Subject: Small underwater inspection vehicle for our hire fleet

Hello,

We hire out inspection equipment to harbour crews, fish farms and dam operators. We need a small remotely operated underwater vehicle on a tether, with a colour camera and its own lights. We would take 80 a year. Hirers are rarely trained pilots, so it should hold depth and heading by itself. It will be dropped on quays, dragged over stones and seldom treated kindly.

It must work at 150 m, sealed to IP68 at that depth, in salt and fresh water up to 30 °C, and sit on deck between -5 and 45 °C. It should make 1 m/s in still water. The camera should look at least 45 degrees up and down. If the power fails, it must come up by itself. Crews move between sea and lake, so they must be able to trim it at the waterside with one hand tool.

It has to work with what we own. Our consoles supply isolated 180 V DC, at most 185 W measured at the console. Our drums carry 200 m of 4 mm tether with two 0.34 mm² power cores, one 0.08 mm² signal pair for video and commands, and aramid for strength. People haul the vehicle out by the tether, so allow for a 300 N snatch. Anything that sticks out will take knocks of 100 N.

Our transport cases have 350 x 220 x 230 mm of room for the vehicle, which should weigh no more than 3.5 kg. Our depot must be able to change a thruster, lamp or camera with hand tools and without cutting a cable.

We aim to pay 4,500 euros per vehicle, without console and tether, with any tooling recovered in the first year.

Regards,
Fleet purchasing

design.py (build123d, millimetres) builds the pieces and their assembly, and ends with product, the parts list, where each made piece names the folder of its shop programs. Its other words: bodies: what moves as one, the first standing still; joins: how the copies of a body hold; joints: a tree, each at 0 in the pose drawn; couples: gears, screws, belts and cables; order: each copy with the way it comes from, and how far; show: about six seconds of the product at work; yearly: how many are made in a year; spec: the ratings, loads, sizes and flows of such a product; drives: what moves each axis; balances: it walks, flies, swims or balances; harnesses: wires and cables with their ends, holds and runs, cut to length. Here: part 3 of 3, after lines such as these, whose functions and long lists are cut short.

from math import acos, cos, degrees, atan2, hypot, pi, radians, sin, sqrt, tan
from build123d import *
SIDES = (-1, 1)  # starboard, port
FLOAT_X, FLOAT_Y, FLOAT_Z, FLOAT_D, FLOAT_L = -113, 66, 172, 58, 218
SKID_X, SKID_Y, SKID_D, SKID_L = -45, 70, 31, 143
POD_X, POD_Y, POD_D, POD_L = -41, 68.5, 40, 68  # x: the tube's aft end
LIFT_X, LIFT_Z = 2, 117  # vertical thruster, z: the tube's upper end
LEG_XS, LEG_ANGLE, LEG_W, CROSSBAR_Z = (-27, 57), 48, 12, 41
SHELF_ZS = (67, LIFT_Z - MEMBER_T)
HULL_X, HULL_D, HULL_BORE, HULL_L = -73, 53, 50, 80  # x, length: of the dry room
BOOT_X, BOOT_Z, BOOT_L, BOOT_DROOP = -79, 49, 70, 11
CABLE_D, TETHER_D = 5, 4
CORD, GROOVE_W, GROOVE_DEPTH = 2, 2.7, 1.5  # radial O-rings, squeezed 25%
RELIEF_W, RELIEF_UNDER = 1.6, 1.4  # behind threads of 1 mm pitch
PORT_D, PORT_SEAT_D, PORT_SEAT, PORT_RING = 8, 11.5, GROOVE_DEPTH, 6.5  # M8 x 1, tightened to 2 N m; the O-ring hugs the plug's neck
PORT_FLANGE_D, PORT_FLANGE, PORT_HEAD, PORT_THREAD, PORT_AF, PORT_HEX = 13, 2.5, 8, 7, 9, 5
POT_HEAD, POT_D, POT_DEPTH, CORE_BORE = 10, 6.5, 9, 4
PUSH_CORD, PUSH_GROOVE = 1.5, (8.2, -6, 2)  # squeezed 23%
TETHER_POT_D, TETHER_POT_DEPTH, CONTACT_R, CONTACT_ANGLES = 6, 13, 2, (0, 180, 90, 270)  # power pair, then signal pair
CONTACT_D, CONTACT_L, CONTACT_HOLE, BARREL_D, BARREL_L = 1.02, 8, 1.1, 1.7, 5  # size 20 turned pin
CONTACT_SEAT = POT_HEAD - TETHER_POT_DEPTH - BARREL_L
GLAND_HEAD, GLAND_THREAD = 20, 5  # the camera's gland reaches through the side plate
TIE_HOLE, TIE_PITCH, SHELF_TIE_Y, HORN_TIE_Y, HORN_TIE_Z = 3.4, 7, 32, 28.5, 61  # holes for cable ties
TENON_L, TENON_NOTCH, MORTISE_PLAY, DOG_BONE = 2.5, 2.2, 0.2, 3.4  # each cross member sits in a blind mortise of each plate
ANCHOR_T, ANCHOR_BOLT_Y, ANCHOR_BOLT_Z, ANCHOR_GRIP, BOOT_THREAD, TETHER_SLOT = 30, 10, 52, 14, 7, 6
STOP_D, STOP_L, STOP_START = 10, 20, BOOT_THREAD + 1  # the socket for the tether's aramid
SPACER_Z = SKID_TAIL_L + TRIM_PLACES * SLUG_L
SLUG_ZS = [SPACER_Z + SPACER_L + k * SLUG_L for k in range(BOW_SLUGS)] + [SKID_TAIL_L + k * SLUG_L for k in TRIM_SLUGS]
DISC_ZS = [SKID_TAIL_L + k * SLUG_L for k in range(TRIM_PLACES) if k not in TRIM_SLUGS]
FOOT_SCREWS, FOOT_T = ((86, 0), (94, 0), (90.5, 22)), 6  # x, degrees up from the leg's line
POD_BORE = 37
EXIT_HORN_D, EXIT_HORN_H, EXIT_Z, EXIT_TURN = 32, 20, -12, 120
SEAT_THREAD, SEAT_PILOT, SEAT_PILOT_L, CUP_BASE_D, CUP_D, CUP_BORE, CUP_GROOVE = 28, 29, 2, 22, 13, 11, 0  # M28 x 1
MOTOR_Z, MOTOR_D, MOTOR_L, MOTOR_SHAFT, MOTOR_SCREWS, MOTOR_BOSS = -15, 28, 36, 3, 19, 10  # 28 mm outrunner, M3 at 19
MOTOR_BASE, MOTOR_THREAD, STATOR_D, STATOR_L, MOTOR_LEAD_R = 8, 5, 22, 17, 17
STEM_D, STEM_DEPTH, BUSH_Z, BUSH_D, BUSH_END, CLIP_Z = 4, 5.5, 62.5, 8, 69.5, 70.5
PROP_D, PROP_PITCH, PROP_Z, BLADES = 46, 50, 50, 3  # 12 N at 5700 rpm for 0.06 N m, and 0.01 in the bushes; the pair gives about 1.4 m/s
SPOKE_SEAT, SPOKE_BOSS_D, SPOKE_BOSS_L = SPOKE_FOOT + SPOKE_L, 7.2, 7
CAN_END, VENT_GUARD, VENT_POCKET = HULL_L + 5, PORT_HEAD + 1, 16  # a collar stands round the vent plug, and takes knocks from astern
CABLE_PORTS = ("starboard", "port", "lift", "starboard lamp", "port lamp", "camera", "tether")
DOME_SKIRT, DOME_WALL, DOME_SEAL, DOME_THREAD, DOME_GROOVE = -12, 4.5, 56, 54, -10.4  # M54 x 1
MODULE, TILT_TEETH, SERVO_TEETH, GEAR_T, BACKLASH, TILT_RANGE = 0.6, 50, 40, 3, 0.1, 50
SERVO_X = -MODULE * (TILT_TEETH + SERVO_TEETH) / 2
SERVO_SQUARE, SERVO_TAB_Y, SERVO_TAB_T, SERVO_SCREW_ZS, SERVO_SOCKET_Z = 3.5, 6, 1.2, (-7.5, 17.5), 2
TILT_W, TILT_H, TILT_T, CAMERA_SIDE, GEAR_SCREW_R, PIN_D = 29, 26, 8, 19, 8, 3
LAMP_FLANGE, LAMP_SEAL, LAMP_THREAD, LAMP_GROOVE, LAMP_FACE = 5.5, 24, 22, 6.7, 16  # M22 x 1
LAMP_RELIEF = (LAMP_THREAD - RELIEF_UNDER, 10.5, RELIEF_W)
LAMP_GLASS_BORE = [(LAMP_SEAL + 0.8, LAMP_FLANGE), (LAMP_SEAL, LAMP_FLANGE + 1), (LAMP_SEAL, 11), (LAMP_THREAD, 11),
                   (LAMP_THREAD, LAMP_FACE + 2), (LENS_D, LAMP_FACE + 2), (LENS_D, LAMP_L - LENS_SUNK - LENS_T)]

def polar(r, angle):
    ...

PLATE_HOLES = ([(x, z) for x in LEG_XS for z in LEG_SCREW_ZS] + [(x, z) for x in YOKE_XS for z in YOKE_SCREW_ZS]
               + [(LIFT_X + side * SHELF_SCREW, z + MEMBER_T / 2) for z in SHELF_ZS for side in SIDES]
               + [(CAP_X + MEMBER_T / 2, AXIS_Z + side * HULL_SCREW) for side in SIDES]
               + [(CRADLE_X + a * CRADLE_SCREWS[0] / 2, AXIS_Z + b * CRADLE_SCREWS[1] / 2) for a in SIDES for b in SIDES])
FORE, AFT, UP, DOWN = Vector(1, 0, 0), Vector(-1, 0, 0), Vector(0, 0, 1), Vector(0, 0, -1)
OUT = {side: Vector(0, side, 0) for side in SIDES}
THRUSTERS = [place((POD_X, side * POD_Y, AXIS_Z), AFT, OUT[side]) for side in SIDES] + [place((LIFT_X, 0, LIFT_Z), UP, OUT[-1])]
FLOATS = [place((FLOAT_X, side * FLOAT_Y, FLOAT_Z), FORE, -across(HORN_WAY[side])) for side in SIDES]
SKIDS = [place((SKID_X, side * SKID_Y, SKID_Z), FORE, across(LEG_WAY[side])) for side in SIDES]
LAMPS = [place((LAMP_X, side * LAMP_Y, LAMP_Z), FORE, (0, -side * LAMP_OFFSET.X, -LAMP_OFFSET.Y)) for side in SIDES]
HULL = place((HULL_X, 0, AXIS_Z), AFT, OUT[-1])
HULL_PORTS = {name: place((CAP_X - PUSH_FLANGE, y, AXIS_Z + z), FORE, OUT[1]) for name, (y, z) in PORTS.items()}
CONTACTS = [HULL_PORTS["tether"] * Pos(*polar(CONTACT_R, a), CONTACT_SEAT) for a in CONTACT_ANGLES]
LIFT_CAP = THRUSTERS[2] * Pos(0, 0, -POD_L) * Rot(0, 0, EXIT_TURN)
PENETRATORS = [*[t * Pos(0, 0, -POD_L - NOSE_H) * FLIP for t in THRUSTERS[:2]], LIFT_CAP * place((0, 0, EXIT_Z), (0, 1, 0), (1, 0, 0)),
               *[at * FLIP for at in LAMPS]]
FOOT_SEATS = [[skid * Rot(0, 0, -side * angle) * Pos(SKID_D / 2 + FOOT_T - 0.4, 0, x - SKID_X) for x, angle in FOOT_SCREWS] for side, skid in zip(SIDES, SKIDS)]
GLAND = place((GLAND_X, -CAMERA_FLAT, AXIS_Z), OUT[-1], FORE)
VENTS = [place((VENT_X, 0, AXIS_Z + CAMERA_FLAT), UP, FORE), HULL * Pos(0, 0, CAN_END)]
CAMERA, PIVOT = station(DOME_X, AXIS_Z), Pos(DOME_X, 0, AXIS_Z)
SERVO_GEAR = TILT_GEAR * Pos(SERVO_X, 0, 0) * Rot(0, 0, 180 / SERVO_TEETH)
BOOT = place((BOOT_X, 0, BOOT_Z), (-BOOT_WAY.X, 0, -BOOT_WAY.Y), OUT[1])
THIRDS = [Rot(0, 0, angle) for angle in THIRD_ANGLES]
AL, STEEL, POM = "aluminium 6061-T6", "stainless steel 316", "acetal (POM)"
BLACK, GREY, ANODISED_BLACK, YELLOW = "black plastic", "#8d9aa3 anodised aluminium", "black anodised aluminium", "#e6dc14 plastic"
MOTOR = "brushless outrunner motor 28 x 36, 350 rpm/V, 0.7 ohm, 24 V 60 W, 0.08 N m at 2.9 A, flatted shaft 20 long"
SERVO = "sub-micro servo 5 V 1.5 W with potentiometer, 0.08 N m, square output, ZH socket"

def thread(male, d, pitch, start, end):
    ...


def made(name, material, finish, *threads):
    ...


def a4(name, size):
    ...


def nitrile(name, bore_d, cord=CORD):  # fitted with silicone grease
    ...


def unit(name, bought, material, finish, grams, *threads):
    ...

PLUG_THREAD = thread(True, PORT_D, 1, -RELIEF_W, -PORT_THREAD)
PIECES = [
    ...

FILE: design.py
    made("Lamp body", AL, "anodised aluminium", thread(True, LAMP_THREAD, 1, LAMP_RELIEF[1] + RELIEF_W, LAMP_FACE), thread(False, PORT_D, 1, PORT_SEAT, LAMP_FACE)),
    made("Lamp window", "acrylic", "clear", thread(False, LAMP_THREAD, 1, LAMP_GLASS_BORE[3][1], LAMP_FACE)),
    # Nuts have nylon rings. Screws in metal take primer and medium thread lock, which also keeps the sea out of wet aluminium threads;
    # screws in plastic take none, nor do the two rear skid screws, which are bought with a nylon patch and opened at the waterside.
    # The vehicle is rinsed after each dive.
    a4("Frame screw", "TAPPING 2.9x16"), a4("Foot screw", "TAPPING 2.9x16"), a4("Anchor bolt", "ISO4762 M3x30"), a4("Servo screw", "TAPPING 2.2x6.5"),
    a4("Saddle bolt", "ISO7045 M3x16"), a4("Saddle washer", "ISO7089 M3"), a4("Saddle nut", "ISO10511 M3"),
    a4("Float screw", "ISO4762 M4x25"), a4("Skid screw", "ISO4762 M4x25"), a4("Nylon patch screw", "ISO4762 M4x25"), a4("Skid insert", "INSERT M4x8"),
    a4("Pod nut", "ISO10511 M2.5"), a4("Motor screw", "ISO4762 M3x10"), a4("Rotor set screw", "ISO4026 M3x4"), a4("Duct screw", "ISO7045 M2.5x20"),
    a4("Stem washer", "ISO7089 M4"), a4("Stem clip", "DIN6799 3.2"),
    a4("Cap bolt", "ISO4762 M3x20"), a4("Can bolt", "ISO4762 M3x25"), a4("Cradle washer", "ISO7089 M3"), a4("Cradle nut", "ISO10511 M3"),
    a4("Tray screw", "ISO4762 M3x10"), a4("Heel screw", "ISO4762 M3x16"), a4("Board screw", "ISO7045 M2.5x25"), a4("Board nut", "ISO10511 M2.5"),
    a4("Cradle set screw", "ISO4026 M4x8"), a4("Fork screw", "ISO4762 M3x6"), a4("Tilt pin", "ISO2338 3x12"),
    a4("Gear screw", "ISO4762 M2x8"), a4("Gear washer", "ISO7089 M2"), a4("Compass screw", "TAPPING 2.2x6.5"),
    a4("Camera screw", "ISO4762 M2x6"), a4("LED screw", "ISO4762 M2x6"), a4("Lamp screw", "ISO4762 M3x10"),
    *[nitrile(f"{name} O-ring", d - 2 * GROOVE_DEPTH) for name, d in (("Pod", POD_BORE), ("Cup", CUP_BASE_D), ("Hull", HULL_BORE), ("Lamp", LAMP_SEAL))],
    nitrile("Port O-ring", PORT_RING), nitrile("Plug O-ring", 8, PUSH_CORD), nitrile("Dome O-ring", DOME_SEAL - 2 * CORD),
    {"Bearing inner ring": {"bought": "BEARING 685"}, "Bearing outer ring": {"bought": "BEARING 685"}},
    unit("Motor", MOTOR, AL, ANODISED_BLACK, 52, *[thread(False, 3, 0.5, (0, s * MOTOR_SCREWS / 2, 0), (0, s * MOTOR_SCREWS / 2, -MOTOR_THREAD)) for s in SIDES]),
    unit("Motor rotor", MOTOR, "steel", "zinc steel", 30),
    unit("Inner magnet", "NdFeB ring magnet 10 x 4 x 14, four poles, for a magnetic coupling", "NdFeB", "nickel", 7),
    unit("Outer magnet", "NdFeB ring magnet 19 x 14 x 14, four poles, epoxy sealed, for a magnetic coupling", "NdFeB", "black paint", 14),
    unit("Servo", SERVO, "ABS", "blue plastic", 6), unit("Servo output", SERVO, "brass", "brass", 1),
    unit("Camera", "colour CCD camera 19 x 19, 600 lines, 0.1 lux, M12 lens, 5 V 1 W", "ABS", BLACK, 7,
         *[thread(False, 2, 0.4, (0, s * CAMERA_SIDE / 2, 0), (0, s * (CAMERA_SIDE / 2 - 3.5), 0)) for s in SIDES]),
    unit("Tilt bush", "flanged polymer plain bush 3 x 4.5 x 3", POM, "grey plastic", 0.1),
    unit("Depth sensor", "pressure sensor 20 bar, 3.3 V 0.01 W, in an anodised aluminium body M8 x 1", AL, ANODISED_BLACK, 4, PLUG_THREAD),
    *[unit(name, "polyurethane potting compound", "polyurethane", "black rubber", 0.3) for name in ("Potting", "Tether potting")],
    unit("Tether cone", "epoxy socketing resin", "epoxy", "grey plastic", 0.6),
    unit("Converter", "isolated DC-DC converter module, 120 to 200 V in, 24 V 7 A out", "epoxy", BLACK, 26),
    unit("Tether boot", "cable gland M8 with spiral bend guard, for 4 mm cable", "PA6", BLACK, 5, thread(True, 8, 1.25, 0, -BOOT_THREAD)),
    unit("Thermal pad", "self-adhesive silicone thermal pad 16 x 36 x 3.5, 6 W/mK", "silicone", "grey plastic", 6),
    unit("Converter pad", "self-adhesive soft silicone thermal pad 38 x 23 x 1.5, 6 W/mK", "silicone", "grey plastic", 4),
    unit("Tether pin", "turned pin contact, size 20, gold plated, 5 A", "brass", "brass", 0.1),
    unit("Upper spacer", "nylon spacer 5 x 2.7 x 3", "PA6", "white plastic", 0.1),
    unit("Lower spacer", "nylon spacer 5 x 2.7 x 9", "PA6", "white plastic", 0.1),
]

DRIVES = ("starboard propeller", "port propeller", "vertical propeller")

PROPELLERS = ("Right propeller-1", "Left propeller-1", "Right propeller-2")


def point(at, x=0, y=0, z=0):
    return (at * Pos(x, y, z)).position


def way(at, x=0, y=0, z=0):
    return point(at, x, y, z) - at.position


def each(name, numbers):
    return [f"{name}-{n}" for n in numbers]


def share(name, n, count):
    """The copies that belong to the nth of several like assemblies."""
    return each(name, range((n - 1) * count + 1, n * count + 1))


def put(names, source=None, travel=30):
    step = {"put": [names] if isinstance(names, str) else names}
    return step if source is None else step | {"from": source, "travel": travel}


def pour(name):
    return {"put": [name], "in_place": "poured"}


def group(name, steps, source, travel):
    return [{"group": name, "steps": steps}, put(f"@{name}", source, travel)]


def plug_steps(plug, seal, at):
    return [put(f"Port O-ring-{seal}", way(at, z=1), 10), put(plug, way(at, z=1), 12)]


def thruster_steps(n):
    t = THRUSTERS[n - 1]
    back, front, side = way(t, z=1), way(t, z=-1), way(t, x=1)
    carriers = share("Pod saddle", n, 2) if n < 3 else each("Thruster shelf", (2, 1))
    return [
        put(f"Pod tail-{n}"), put(f"Pod O-ring-{n}", front),
        *group(f"cup {n}", [put(f"Barrier cup-{n}"), put(f"Stem-{n}", back), put(f"Cup O-ring-{n}", front)], front, 90),
        *group(f"motor {n}", [
            put([f"Motor-{n}", f"Motor rotor-{n}"]), put(f"Motor seat-{n}", back), put(share("Motor screw", n, 2), back),
            *group(f"rotor {n}", [put(f"Rotor shaft-{n}"), put([f"Bearing inner ring-{n}", f"Bearing outer ring-{n}"], back), put(f"Inner magnet-{n}", back)], back, 30),
            put(f"Rotor set screw-{n}", side), put(f"Lead guard-{n}", front, 50)], front, 70),
        put(f"Pod tube-{n}", front, 80), *[put(carrier, front, 80) for carrier in carriers], put(share("Pod tie rod", n, 3), front, 90),
        *([put(share("Rod sleeve", 1, 3), front)] if n == 3 else []),
        *group(f"nose {n}", [put(f"Pod nose-{n}" if n < 3 else "Lift nose-1"), put(f"Pod O-ring-{n + 3}", back),
                             *plug_steps(f"Penetrator-{n}", n, PENETRATORS[n - 1]), pour(f"Potting-{n}")], front, 30),
        put(share("Pod nut", n, 3), front), put(f"Duct-{n}", back, 50),
        *[put(name, way(t * r, x=1)) for piece in ("Duct spoke", "Duct screw") for name, r in zip(share(piece, n, 3), THIRDS)],
        *group(f"propeller {n}", [put(PROPELLERS[n - 1]), put(f"Stem bush-{n}", front, 40), put(f"Outer magnet-{n}", front), put(f"Hub bush-{n}", front)], back, 40),
        put(f"Stem washer-{n}", back), put(f"Stem clip-{n}", -side)]


def skid_steps(n):
    lamp = LAMPS[n - 1]
    filling = sorted([*zip(SLUG_ZS, share("Ballast slug", n, len(SLUG_ZS))), *zip(DISC_ZS, share("Trim disc", n, len(DISC_ZS))), (SPACER_Z, f"Ballast spacer-{n}")])
    return [
        put(f"Skid tube-{n}"), put(f"Skid nose-{n}", FORE), *[put(name, AFT, SKID_L) for _, name in reversed(filling)], put(f"Skid tail-{n}", AFT),
        *group(f"lamp {n}", [
            put(f"Lamp body-{n}"), *plug_steps(f"Penetrator-{n + 3}", n + 3, PENETRATORS[n + 2]), pour(f"Potting-{n + 3}"), put(f"Lamp O-ring-{n}", FORE),
            put(f"LED board-{n}", FORE), put(share("LED screw", n, 3), FORE), put(f"Lamp window-{n}", FORE),
            put(("Starboard lamp foot-1", "Port lamp foot-1")[n - 1], way(lamp, x=1)), put(share("Lamp screw", n, 2), AFT)], UP, 30),
        *[put(screw, way(seat, x=1)) for screw, seat in zip(share("Foot screw", n, len(FOOT_SCREWS)), FOOT_SEATS[n - 1])]]


def float_steps(n):
    return [put(f"Float tube-{n}"), put(f"Float core-{n}", FORE, FLOAT_L + 20), put(share("Float boss", n, 2), way(FLOATS[n - 1], x=1)),
            put(f"Float nose-{n}", FORE), put(f"Float tail-{n}", AFT)]


def bolted(bolts, nuts, travel=8):
    return [put(bolts, AFT, 35), put(each("Cradle washer", nuts), FORE, travel), put(each("Cradle nut", nuts), FORE, travel)]


HULL_POTTINGS = [*each("Potting", range(7, 13)), "Tether potting-1"]
PLUG_BODIES, TETHER_PINS = [*share("Hull plug", 1, 6), "Tether plug-1"], share("Tether pin", 1, len(CONTACTS))


def hull_plug_steps(n):
    pins = [put(TETHER_PINS, FORE)] if CABLE_PORTS[n - 1] == "tether" else []
    return group(f"plug {n}", [put(PLUG_BODIES[n - 1]), *pins, pour(HULL_POTTINGS[n - 1]), put(f"Plug O-ring-{n}", AFT)], FORE, 20)


HULL_STEPS = [  # the leads' plugs are passed aft through the cradle and pushed into the cap, which is then drawn home
    *group("cap", [
        put("Hull front cap-1"), put(each("Hull O-ring", (1, 2)), AFT), *plug_steps("Depth sensor-1", 7, HULL_PORTS["depth"]),
        put("Tray-1", AFT), put([*each("Tray screw", (1, 2)), "Heel screw-1"], AFT),
        *[step for n in range(1, len(CABLE_PORTS) + 1) for step in hull_plug_steps(n)]], AFT, 30),
    *bolted(each("Cap bolt", (1, 2)), (1, 2), 30),
    put("Thermal pad-1", UP, 15), put(share("Upper spacer", 1, 4), UP, 15), put("Control board-1", UP, 15), put("Converter pad-1", DOWN, 15),
    *group("power stage", [put("Power board-1"), put("Converter-1", UP), put(share("Board screw", 1, 4), DOWN), put(share("Lower spacer", 1, 4), UP)], DOWN, 40),
    put(share("Board nut", 1, 4), UP, 15),
    *group("anchor", [put("Tether anchor-1"), put("Tether boot-1", way(BOOT, z=1)),
                      *group("socket", [put("Tether stop-1"), pour("Tether cone-1")], way(BOOT, z=-1), 30)], AFT, 20),
    *bolted(each("Anchor bolt", (1, 2)), (3, 4)),
    put("Hull can-1", AFT, 100), *bolted(share("Can bolt", 1, 4), (5, 6, 7, 8)), *plug_steps("Vent plug-2", 9, VENTS[1])]

CAMERA_STEPS = [
    put("Camera housing-1"), put("Dome O-ring-1", FORE), *plug_steps("Camera gland-1", 6, GLAND), pour("Potting-6"),
    put("Camera cradle-1", AFT, 50), put("Cradle set screw-1", DOWN), *plug_steps("Vent plug-1", 8, VENTS[0]),
    *group("tilt unit", [
        put("Camera fork-1"), put("Tilt bush-1", OUT[1], 8), put("Tilt bush-2", OUT[-1], 8),
        *group("servo", [put(["Servo-1", "Servo output-1"]), put("Servo gear-1", OUT[1])], FORE, 60), put(each("Servo screw", (1, 2)), OUT[1]),
        *group("cradle", [put("Tilt cradle-1"), put("Camera-1", FORE), put("Camera screw-1", UP), put("Camera screw-2", DOWN),
                          put("Tilt gear-1", OUT[1]), put(each("Gear washer", (1, 2)), OUT[1]), put(each("Gear screw", (1, 2)), OUT[1])], FORE, 40),
        put("Tilt pin-1", OUT[-1]), put("Tilt pin-2", OUT[1]), put("Compass board-1", DOWN), put(each("Compass screw", (1, 2)), DOWN)], FORE, 60),
    put(each("Fork screw", (1, 2)), FORE, 70)]


def leg_steps(n):
    return [put(f"Leg frame-{n}"), *[put(f"Skid insert-{n + 2 * k}", way(skid, x=-1)) for k, skid in enumerate(SKIDS)]]


def flank_steps(n):
    out = OUT[SIDES[n - 1]]
    return [*group(f"thruster {n}", thruster_steps(n), out, 30),
            put(share("Saddle bolt", n, 4), out, 50), put(share("Saddle washer", n, 4), -out, 8), put(share("Saddle nut", n, 4), -out, 8)]


ORDER = [
    put("Port side plate-1"),
    *[{"group": name, "steps": steps} for name, steps in (("leg 1", leg_steps(1)), ("leg 2", leg_steps(2)), ("camera", CAMERA_STEPS))],
    put(["@leg 2", "@camera"], OUT[-1]), put([*each("Float yoke", (1, 2)), "Hull cradle-1"], OUT[-1]),
    *group("thruster 3", thruster_steps(3), OUT[-1], 120), {"put": ["@leg 1"], "path": [OUT[-1] * (TENON_L + 0.3), DOWN * 40]},
    put(share("Frame screw", 2, len(PLATE_HOLES)), OUT[1], 60),
    put("Starboard side plate-1", OUT[-1]), put(share("Frame screw", 1, len(PLATE_HOLES)), OUT[-1], 60),
    *flank_steps(1), *flank_steps(2),
    *[step for n in (1, 2) for step in (*group(f"skid {n}", skid_steps(n), way(SKIDS[n - 1], x=-1), 30), put([f"Nylon patch screw-{n}", f"Skid screw-{n}"], way(SKIDS[n - 1], x=-1), 50))],
    put("Dome-1", FORE, 50), *HULL_STEPS,
    *[step for n in (1, 2) for step in (*group(f"float {n}", float_steps(n), way(FLOATS[n - 1], x=-1) + UP * 0.6, 40),
                                        put(share("Float screw", n, 2), way(FLOATS[n - 1], x=1)))],
]


# Rails. 180 V, 1 A: surface unit (not drawn: stop switch, breaker, insulation monitor), the tether's thick pair, fuse, converter.
#     The supply is separated from earth, so the housings have no earth wire.
#   24 V, 5.7 A: converter, link, control board. Each motor, 2 A (4 for seconds): its MCF8316A and a three-core cable; the controller
#     shares 5.0 A among the three. Lamps, 0.33 A in series: AL8860, link, two-core cables.
#   5 V: camera, 0.2 A, and servo, 0.3 A, by the ten-core cable, which also has the compass's 3.3 V and I2C.
#   3.3 V: controller, gyro, leak sensor, and depth sensor by its own lead.
# Signals. The tether's thin pair carries the video, and RS-485 in its field blanking, to an isolated receiver at the surface.
#   The watchdog stops the motors if commands cease.
def potted(copy, at, z=POT_HEAD - 2):
    return {"by": copy, "at": point(at, z=z), "along": way(at, z=1)}


def jacket_end(at, head=POT_HEAD):
    return {"by": "strip", "at": point(at, z=head - POT_DEPTH), "along": way(at, z=1)}


def relief_end(at, head=POT_HEAD, slope=0):
    return {"at": point(at, z=head - 2 + RELIEF_L - slope / 2) + DOWN * slope * RELIEF_L / 3, "along": way(at, z=1) + DOWN * slope}


def entry(end, hold):
    """From the jacket's end through the resin, and on under a shrunk sleeve that keeps bends off the bond."""
    return [[end, POT_DEPTH - 2, hold], {"via": [hold, RELIEF_L, f"{hold} sleeve"], "cover": "shrink"}]


RELIEF_L, PLUGGED = 9, {"after": "Board nut-4", "fitted_in_place": True}  # the housings go on once the cores have passed their plug


def lead(name, far, board_end, ends, runs, cores, size, holds, head=POT_HEAD):
    """A polyurethane cable, potted and leak-tested on the bench with its unit, and pushed into the hull last.
    cores: (net, board's pin, far end and pin, colour, amps)."""
    n, near, area = CABLE_PORTS.index(name) + 1, HULL_PORTS[name], {"AWG22": 0.34, "AWG26": 0.14, "AWG28": 0.08}[size.split()[0]]
    pushed_in = {"after": f"@plug {n}"}
    return {
        "name": f"{name.capitalize()} cable", "after": f"Potting-{n}",
        "ends": {"board": board_end | PLUGGED | {"keyed": "by a coloured sleeve"}, "a": jacket_end(near) | pushed_in, "b": jacket_end(far, head)} | ends,
        "holds": {"hull": potted(HULL_POTTINGS[n - 1], near) | pushed_in, "far": potted(f"Potting-{n}", far, head - 2),
                  "hull sleeve": relief_end(near, slope=0 if name == "camera" else 0.35), "far sleeve": relief_end(far, head)} | holds,
        "runs": [*runs, *entry("a", "hull"), *entry("b", "far")],
        "wires": [wire for net, pin, end, colour, amps in cores
                  for wire in ([net.split(">")[0], f"board.{pin}", f"a.{pin}", f"{size} {colour}", amps], [net, f"b.{pin}", end, f"{size} {colour}", amps])],
        "cables": [{"kind": f"{len(cores)}x{area} black PUR cable", "d": CABLE_D, "from": "a", "to": "b",
                    "cores": [[net.split(">")[0], str(pin), str(pin), colour, amps] for net, pin, _, colour, amps in cores]}]}


def tie(copy, at, direction):
    return {"tie": {"tie": copy, "at": at, "along": direction, "after": "Cradle nut-2"}}


def motor_lead(n, inside, outside, holds, pod=(82,)):
    t = THRUSTERS[n - 1]
    leads = {"on": f"Motor-{n}", "by": "lead", "at": point(t, MOTOR_LEAD_R, 0, MOTOR_Z - MOTOR_BASE), "out": way(t, z=-1), "row": way(t, y=1), "pitch": 1.4,
             "after": f"Pod tube-{n}"}  # its own leads are spliced to the cores
    tape = {"by": "tape", "on": f"Lead guard-{n}", "at": point(t, MOTOR_LEAD_R, 0, MOTOR_Z - MOTOR_L + 6), "along": way(t, z=-1)}
    coil = [point(t, *polar(r, angle), z - POD_L) for r, angle, z in ((7, 280, 5), (10, 190, 7), (10, 100, 9), (14, 20, 12))]  # slack for splicing with the nose off
    return lead(CABLE_PORTS[n - 1], PENETRATORS[n - 1], {"board": "Control board-1", "ref": f"J{n}"}, {"motor": leads},
                [["board", *inside, "a"], ["hull sleeve", *outside, "far sleeve"], ["b", *pod, *coil, "tape", MOTOR_L - MOTOR_BASE - 6, "motor"]],
                [(f"M{n}{phase}", pin, f"motor.{pin}", colour, 2) for pin, (phase, colour) in enumerate(zip("ABC", ("red", "white", "blue")), 1)],
                "AWG22 PTFE", holds | {"tape": tape})


def lamp_lead(n, nets):
    side = SIDES[n - 1]
    return lead(CABLE_PORTS[n + 2], PENETRATORS[n + 2], {"board": "Power board-1", "ref": f"J{n + 1}"},
                {"lamp": {"board": f"LED board-{n}", "ref": "J1", "out": AFT, "after": f"LED board-{n}"}},
                [["board", 73, [-105, side * 8, 71], [-88, side * 9, 72], "a"], ["hull sleeve", 52, [-30, side * 13, 74], [-20, side * 17, 66], "tie",
                  110, [14, side * 57, 55], [45, side * 79, 46], "far sleeve"], ["b", 19, "lamp"]],
                [(f"{nets[0]}>LED+", 1, "lamp.1", "red", 0.33), (f"{nets[1]}>LED-", 2, "lamp.2", "black", 0.33)], "AWG26 PTFE 600 V",
                tie("Thruster shelf-1", [LIFT_X - 6, side * SHELF_TIE_Y, SHELF_ZS[0] - 3], [0.5, side * 0.87, 0]))


LINK_WIRES = [*[("+24V", "red", 2)] * 3, *[("GND", "black", 2)] * 3, ("LAMP+", "orange", 0.33), ("LAMP-", "blue", 0.33)]
LINK_END = {"ref": "J4", "keyed": "not needed, the lead is the same from either end"}
TETHER_CORES = [("TETHER", "red", 0.34, 1), ("HVRET", "black", 0.34, 1), ("LINE_N", "blue", 0.08, 0.05), ("LINE_P", "white", 0.08, 0.05)]


def pin_ends(numbers, z, out):
    return {"on": TETHER_PINS[numbers[0]], "by": "solder", "at": point(HULL_PORTS["tether"], z=CONTACT_SEAT + z), "out": out,
            "pins": {str(pin): point(CONTACTS[k], z=z) for pin, k in enumerate(numbers, 1)}}


def pigtail(name, numbers, board_end, run):
    """From two of the tether's pins to a board; each joint lies under an adhesive-lined sleeve."""
    return {"name": name, "after": "Plug O-ring-7", "ends": {"board": board_end | {"after": "Board nut-4"}, "pins": pin_ends(numbers, -CONTACT_L, AFT)},
            "runs": [{"via": ["board", *run, "pins"], "cover": "twisted"}],
            "wires": [[net, f"board.{pin}", f"pins.{pin}", f"{area} mm2 PTFE 600 V {colour}", amps]
                      for pin, (net, colour, area, amps) in enumerate([TETHER_CORES[k] for k in numbers], 1)]}


HARNESSES = [
    *[motor_lead(n, [55, [-94, s * 13, 110], [-84, s * 16, 105], [-79, s * 18, 96]],
                 [38, [-31, s * 19, 82], "tie", 141, [-17, s * 23, 50], [-6, s * 30, 45], [15, s * 46, 44], [42, s * 63, 55], [59, s * 67, 70], [56, s * 67, 86]],
                 tie("Leg frame-1", [LEG_XS[0] + 2, s * 21, HORN_TIE_Z + 0.5], [0.22, 0, -1]))
      for n, s in zip((1, 2), SIDES)],
    motor_lead(3, [55, [-96, 3, 114], [-86, 9, 112], [-78, 11, 106]],
               [97, [-30, 17, 96], [-21, 29, 80], [-18, 34, 60], [-15, 29, 44]], {},
               [104, point(LIFT_CAP, 0, -PORT_THREAD, EXIT_Z), point(LIFT_CAP, 0, -11, -7), point(LIFT_CAP, 0, -10, 1)]),
    lamp_lead(1, ("LAMP+", "LAMPS")), lamp_lead(2, ("LAMPS", "LAMP-")),
    lead("camera", GLAND, {"board": "Control board-1", "ref": "J5"},  # its cores are long enough to be plugged with the tilt unit out
         {"camera": {"on": "Camera-1", "by": "JST SH 3", "at": point(CAMERA, 0.5, 0, -7.5), "out": OUT[-1], "row": UP, "fitted_in_place": True, "keyed": "by its length"},
          "servo": {"on": "Servo-1", "by": "JST ZH 3", "at": point(PIVOT, SERVO_X, -6, SERVO_SOCKET_Z), "out": OUT[-1], "row": UP, "fitted_in_place": True},
          "compass": {"board": "Compass board-1", "ref": "J1", "fitted_in_place": True}},
         [["board", 45, [-83, -8, 111], "a"], ["hull sleeve", 55, [-30, -19, 110], "tie", 114, [20, -34, 122], [36, -44, 121], [46, -60, 112], [58, -61, 98],
           "far sleeve"], ["b", 100, [60, -15, 86], [50, -14, 80], [46, -14, 90], [54, -14, 100], [68, -13, 98], "camera"],
          ["b", 95, [62, -12, 84], [54, -8, 77], [45, -8, 82], [44, -10, 94], [50, -15, 98], "servo"],
          ["b", 95, [61, -14, 102], [53, -11, 108], [44, -6, 102], [43, -5, 84], [44, -2, 73], "compass"]],
         [("+5VCAM", 10, "camera.1", "red", 0.2), ("GND", 8, "camera.2", "black", 0.2), ("VIDEO", 9, "camera.3", "yellow", 0.02),
          ("+5V", 7, "servo.2", "orange", 0.3), ("GND", 6, "servo.1", "brown", 0.3), ("SERVO", 5, "servo.3", "white", 0.01),
          ("+3V3", 4, "compass.4", "pink", 0.01), ("GND", 3, "compass.3", "grey", 0.01), ("SCL", 2, "compass.1", "green", 0.01),
          ("SDA", 1, "compass.2", "blue", 0.01)], "AWG28 PTFE",
         tie("Thruster shelf-2", [LIFT_X, -SHELF_TIE_Y, LIFT_Z + 3], FORE), GLAND_HEAD),
    {"name": "Depth sensor lead", "after": "Board nut-4",
     "ends": {"board": {"board": "Control board-1", "ref": "J6"},
              "sensor": {"on": "Depth sensor-1", "by": "lead", "at": point(HULL_PORTS["depth"], z=-PORT_THREAD), "out": AFT, "row": OUT[1], "pitch": 1}},
     "runs": [["board", 80, [-88, -3, 113], [-82, -12, 101], [-79, -15, 88], [-78, -9, 80], "sensor"]],
     "wires": [[net, f"board.{pin}", f"sensor.{pin}", f"AWG28 PTFE 600 V {colour}", 0.01]
               for pin, (net, colour) in enumerate((("+3V3", "red"), ("DEPTH", "white"), ("GND", "black")), 1)]},
    {"name": "Board link", "after": "Board nut-4",
     "ends": {"power": {"board": "Power board-1"} | LINK_END, "control": {"board": "Control board-1"} | LINK_END},
     "runs": [["power", 35, [HULL_X - HULL_L + 3, 0, 89], "control"]],
     "wires": [[net, f"power.{pin}", f"control.{len(LINK_WIRES) + 1 - pin}", f"AWG24 PTFE {colour}", amps] for pin, (net, colour, amps) in enumerate(LINK_WIRES, 1)]},
    {"name": "Tether", "after": "Tether potting-1",  # boot, anchor and socket are threaded on before its plug is potted, and come off with it
     "ends": {"pins": pin_ends((0, 1, 2, 3), BARREL_L, FORE) | {"after": "Tether pin-1"},  # soldered on before they are pushed home
              "a": jacket_end(HULL_PORTS["tether"]), "surface": {"by": "open", "at": [-216, 0, 35], "out": [1, 0, -0.25]}},
     "holds": {"hull": potted("Tether potting-1", HULL_PORTS["tether"]), "grip": potted("Tether cone-1", BOOT, -STOP_START - STOP_L + 2),
               "hull sleeve": relief_end(HULL_PORTS["tether"]), "tail": potted("Tether boot-1", BOOT, BOOT_L - 4)},  # the boot's tip is tight on the jacket
     "runs": [["pins", TETHER_POT_DEPTH - POT_DEPTH - 1, "a"], *entry("a", "hull"),
              ["hull sleeve", 83, [-34, 0, 102], [-26, 0, 82], [-33, 0, 61], "grip", STOP_START + STOP_L + BOOT_L - 6, "tail", 74, "surface"]],
     "wires": [[net, f"pins.{pin}", f"a.{pin}", f"{area} mm2 PTFE 600 V {colour}", amps] for pin, (net, colour, area, amps) in enumerate(TETHER_CORES, 1)],
     "cables": [{"kind": "4x0.08 yellow aramid-reinforced tether cable, twisted as a star quad", "d": TETHER_D, "from": "a", "to": "surface",
                 "cores": [[net, str(pin), str(pin), f"{colour} {area} mm2", amps] for pin, (net, colour, area, amps) in enumerate(TETHER_CORES, 1)]}]},
    pigtail("Power pigtail", (0, 1), {"board": "Power board-1", "ref": "J1"}, [62, [-76, 8, 79], [-78, 15, 86], [-79, 15, 97], [-82, 8, 105]]),
    pigtail("Signal pigtail", (2, 3), {"board": "Control board-1", "ref": "J7"}, [26, [-86, 5, 113]]),
]

product = {
    "name": "Tethered underwater inspection ROV",
    "yearly": 80,
    "pieces": {name: piece for entry in PIECES for name, piece in entry.items()},
    "bodies": {
        "frame": [],
        **{name: [PROPELLERS[k], *[f"{piece}-{k + 1}" for piece in ("Motor rotor", "Rotor shaft", "Rotor set screw", "Bearing inner ring",
                                                                     "Inner magnet", "Outer magnet", "Stem bush", "Hub bush")]]
           for k, name in enumerate(DRIVES)},
        "camera": ["Tilt cradle-1", "Tilt gear-1", "Camera-1", *[f"{piece}-{n}" for piece in ("Gear screw", "Gear washer", "Tilt pin", "Camera screw") for n in (1, 2)]],
        "servo gear": ["Servo output-1", "Servo gear-1"]},
    "joins": [
        *[[f"Float boss-{k + 1}", f"Float {piece}-{k // 2 + 1}", "glue"] for k in range(4) for piece in ("tube", "core")],
        *[[f"Float {piece}-{n}", f"Float tube-{n}", "glue"] for piece in ("core", "nose", "tail") for n in (1, 2)],
        *[[f"Skid insert-{k + 1}", f"Leg frame-{k % 2 + 1}", "press"] for k in range(4)],
        *[[resin, plug, "glue"] for resin, plug in zip([*each("Potting", range(1, 7)), *HULL_POTTINGS],
                                                       [*share("Penetrator", 1, 5), "Camera gland-1", *PLUG_BODIES])],
        ["Tether cone-1", "Tether stop-1", "glue"], *[[pin, "Tether plug-1", "glue"] for pin in TETHER_PINS],
        *[join for n in (1, 2, 3) for join in (
            [f"Inner magnet-{n}", f"Rotor shaft-{n}", "glue"], [f"Outer magnet-{n}", PROPELLERS[n - 1], "glue"],
            [f"Outer magnet-{n}", f"Inner magnet-{n}", "magnet"],  # they couple through the cup's wall and slip at 0.2 N m; one body here
            [f"Bearing inner ring-{n}", f"Rotor shaft-{n}", "press"],  # the outer ring slides in the cup
            [f"Stem-{n}", f"Barrier cup-{n}", "press"], [f"Lead guard-{n}", f"Motor seat-{n}", "glue"],
            [f"Stem bush-{n}", PROPELLERS[n - 1], "glue"], [f"Hub bush-{n}", PROPELLERS[n - 1], "glue"])],
        *[[rod, f"Pod tail-{n}", "glue"] for n in (1, 2, 3) for rod in share("Pod tie rod", n, 3)],  # high-strength thread lock
        *[[f"Tilt pin-{n}", "Tilt cradle-1", "press"] for n in (1, 2)], *[[f"Tilt bush-{n}", "Camera fork-1", "press"] for n in (1, 2)],
        ["Servo gear-1", "Servo output-1", "press"],  # the square drives it, and the fork's arm keeps it on
        ["Converter-1", "Power board-1", "solder"], ["Thermal pad-1", "Tray-1", "glue"], ["Converter pad-1", "Tray-1", "glue"]],
    "joints": [
        *[{"name": name, "type": "hinge", "on": "frame", "moves": name, "at": point(t, z=PROP_Z), "axis": way(t, z=1)} for name, t in zip(DRIVES, THRUSTERS)],
        {"name": "camera tilt", "type": "hinge", "on": "frame", "moves": "camera", "at": PIVOT.position, "axis": OUT[-1], "range": [-TILT_RANGE, TILT_RANGE]},
        {"name": "servo gear", "type": "hinge", "on": "frame", "moves": "servo gear", "at": SERVO_GEAR.position, "axis": OUT[-1]}],
    "couples": [{"follows": "servo gear", "drive": "camera tilt", "ratio": -TILT_TEETH / SERVO_TEETH, "between": ["Servo gear-1", "Tilt gear-1"]}],
    "drives": [
        *[{"joint": name, "by": [f"Motor-{k + 1}", f"Motor rotor-{k + 1}"], "rated": 0.08, "peak": 0.11, "speed": 34200}
          for k, name in enumerate(DRIVES)],  # the peak is the driver's limit of 4 A; it stops a stalled motor
        {"joint": "camera tilt", "by": ["Servo-1", "Servo output-1"], "rated": 0.04, "peak": 0.1, "speed": 60}],
    "balances": True,
    "order": ORDER,
    "harnesses": HARNESSES,
    "show": [
        {"light": True, "seconds": 0.5},
        {"move": {DRIVES[2]: -1080, "camera tilt": -TILT_RANGE}, "seconds": 1.5},
        {"move": {DRIVES[0]: -1440, DRIVES[1]: 1440, "camera tilt": 0}, "seconds": 1.5, "steady": True},
        {"move": {DRIVES[0]: -2160, DRIVES[1]: 720, "camera tilt": TILT_RANGE}, "seconds": 1.5},
        {"move": {DRIVES[2]: 0, "camera tilt": 0}, "seconds": 1}],
    "spec": {"grams": 3000, "size": [310, 180, 150], "depth_m": 150,
             "volts": 180, "watts": 185, "ip": 68, "rpm": 5700, "use": "outdoor, wet, salt water", "celsius": [-5, 45],
             "loads": [{"on": "Tether stop-1", "newtons": 300, "way": way(BOOT, z=1), "at": point(BOOT, z=-STOP_START - 3)},  # snatched by the tether
                       {"on": "Hull can-1", "newtons": 100, "way": FORE, "at": point(HULL, y=10, z=CAN_END + VENT_GUARD)},  # knocks
                       {"on": "Hull can-1", "newtons": 100, "way": UP, "at": point(HULL, y=-HULL_D / 2, z=HULL_L)},
                       {"on": "Lamp body-1", "newtons": 100, "way": AFT, "at": point(LAMPS[0], z=LAMP_FLANGE)},
                       {"on": "Duct-1", "newtons": 100, "way": OUT[1], "at": point(THRUSTERS[0], x=SPOKE_SEAT + 1, z=PROP_Z - 6)},
                       *[{"on": f"Stem-{k + 1}", "newtons": 13, "way": way(t, z=1), "at": point(t, z=CLIP_Z)} for k, t in enumerate(THRUSTERS)]]},
}
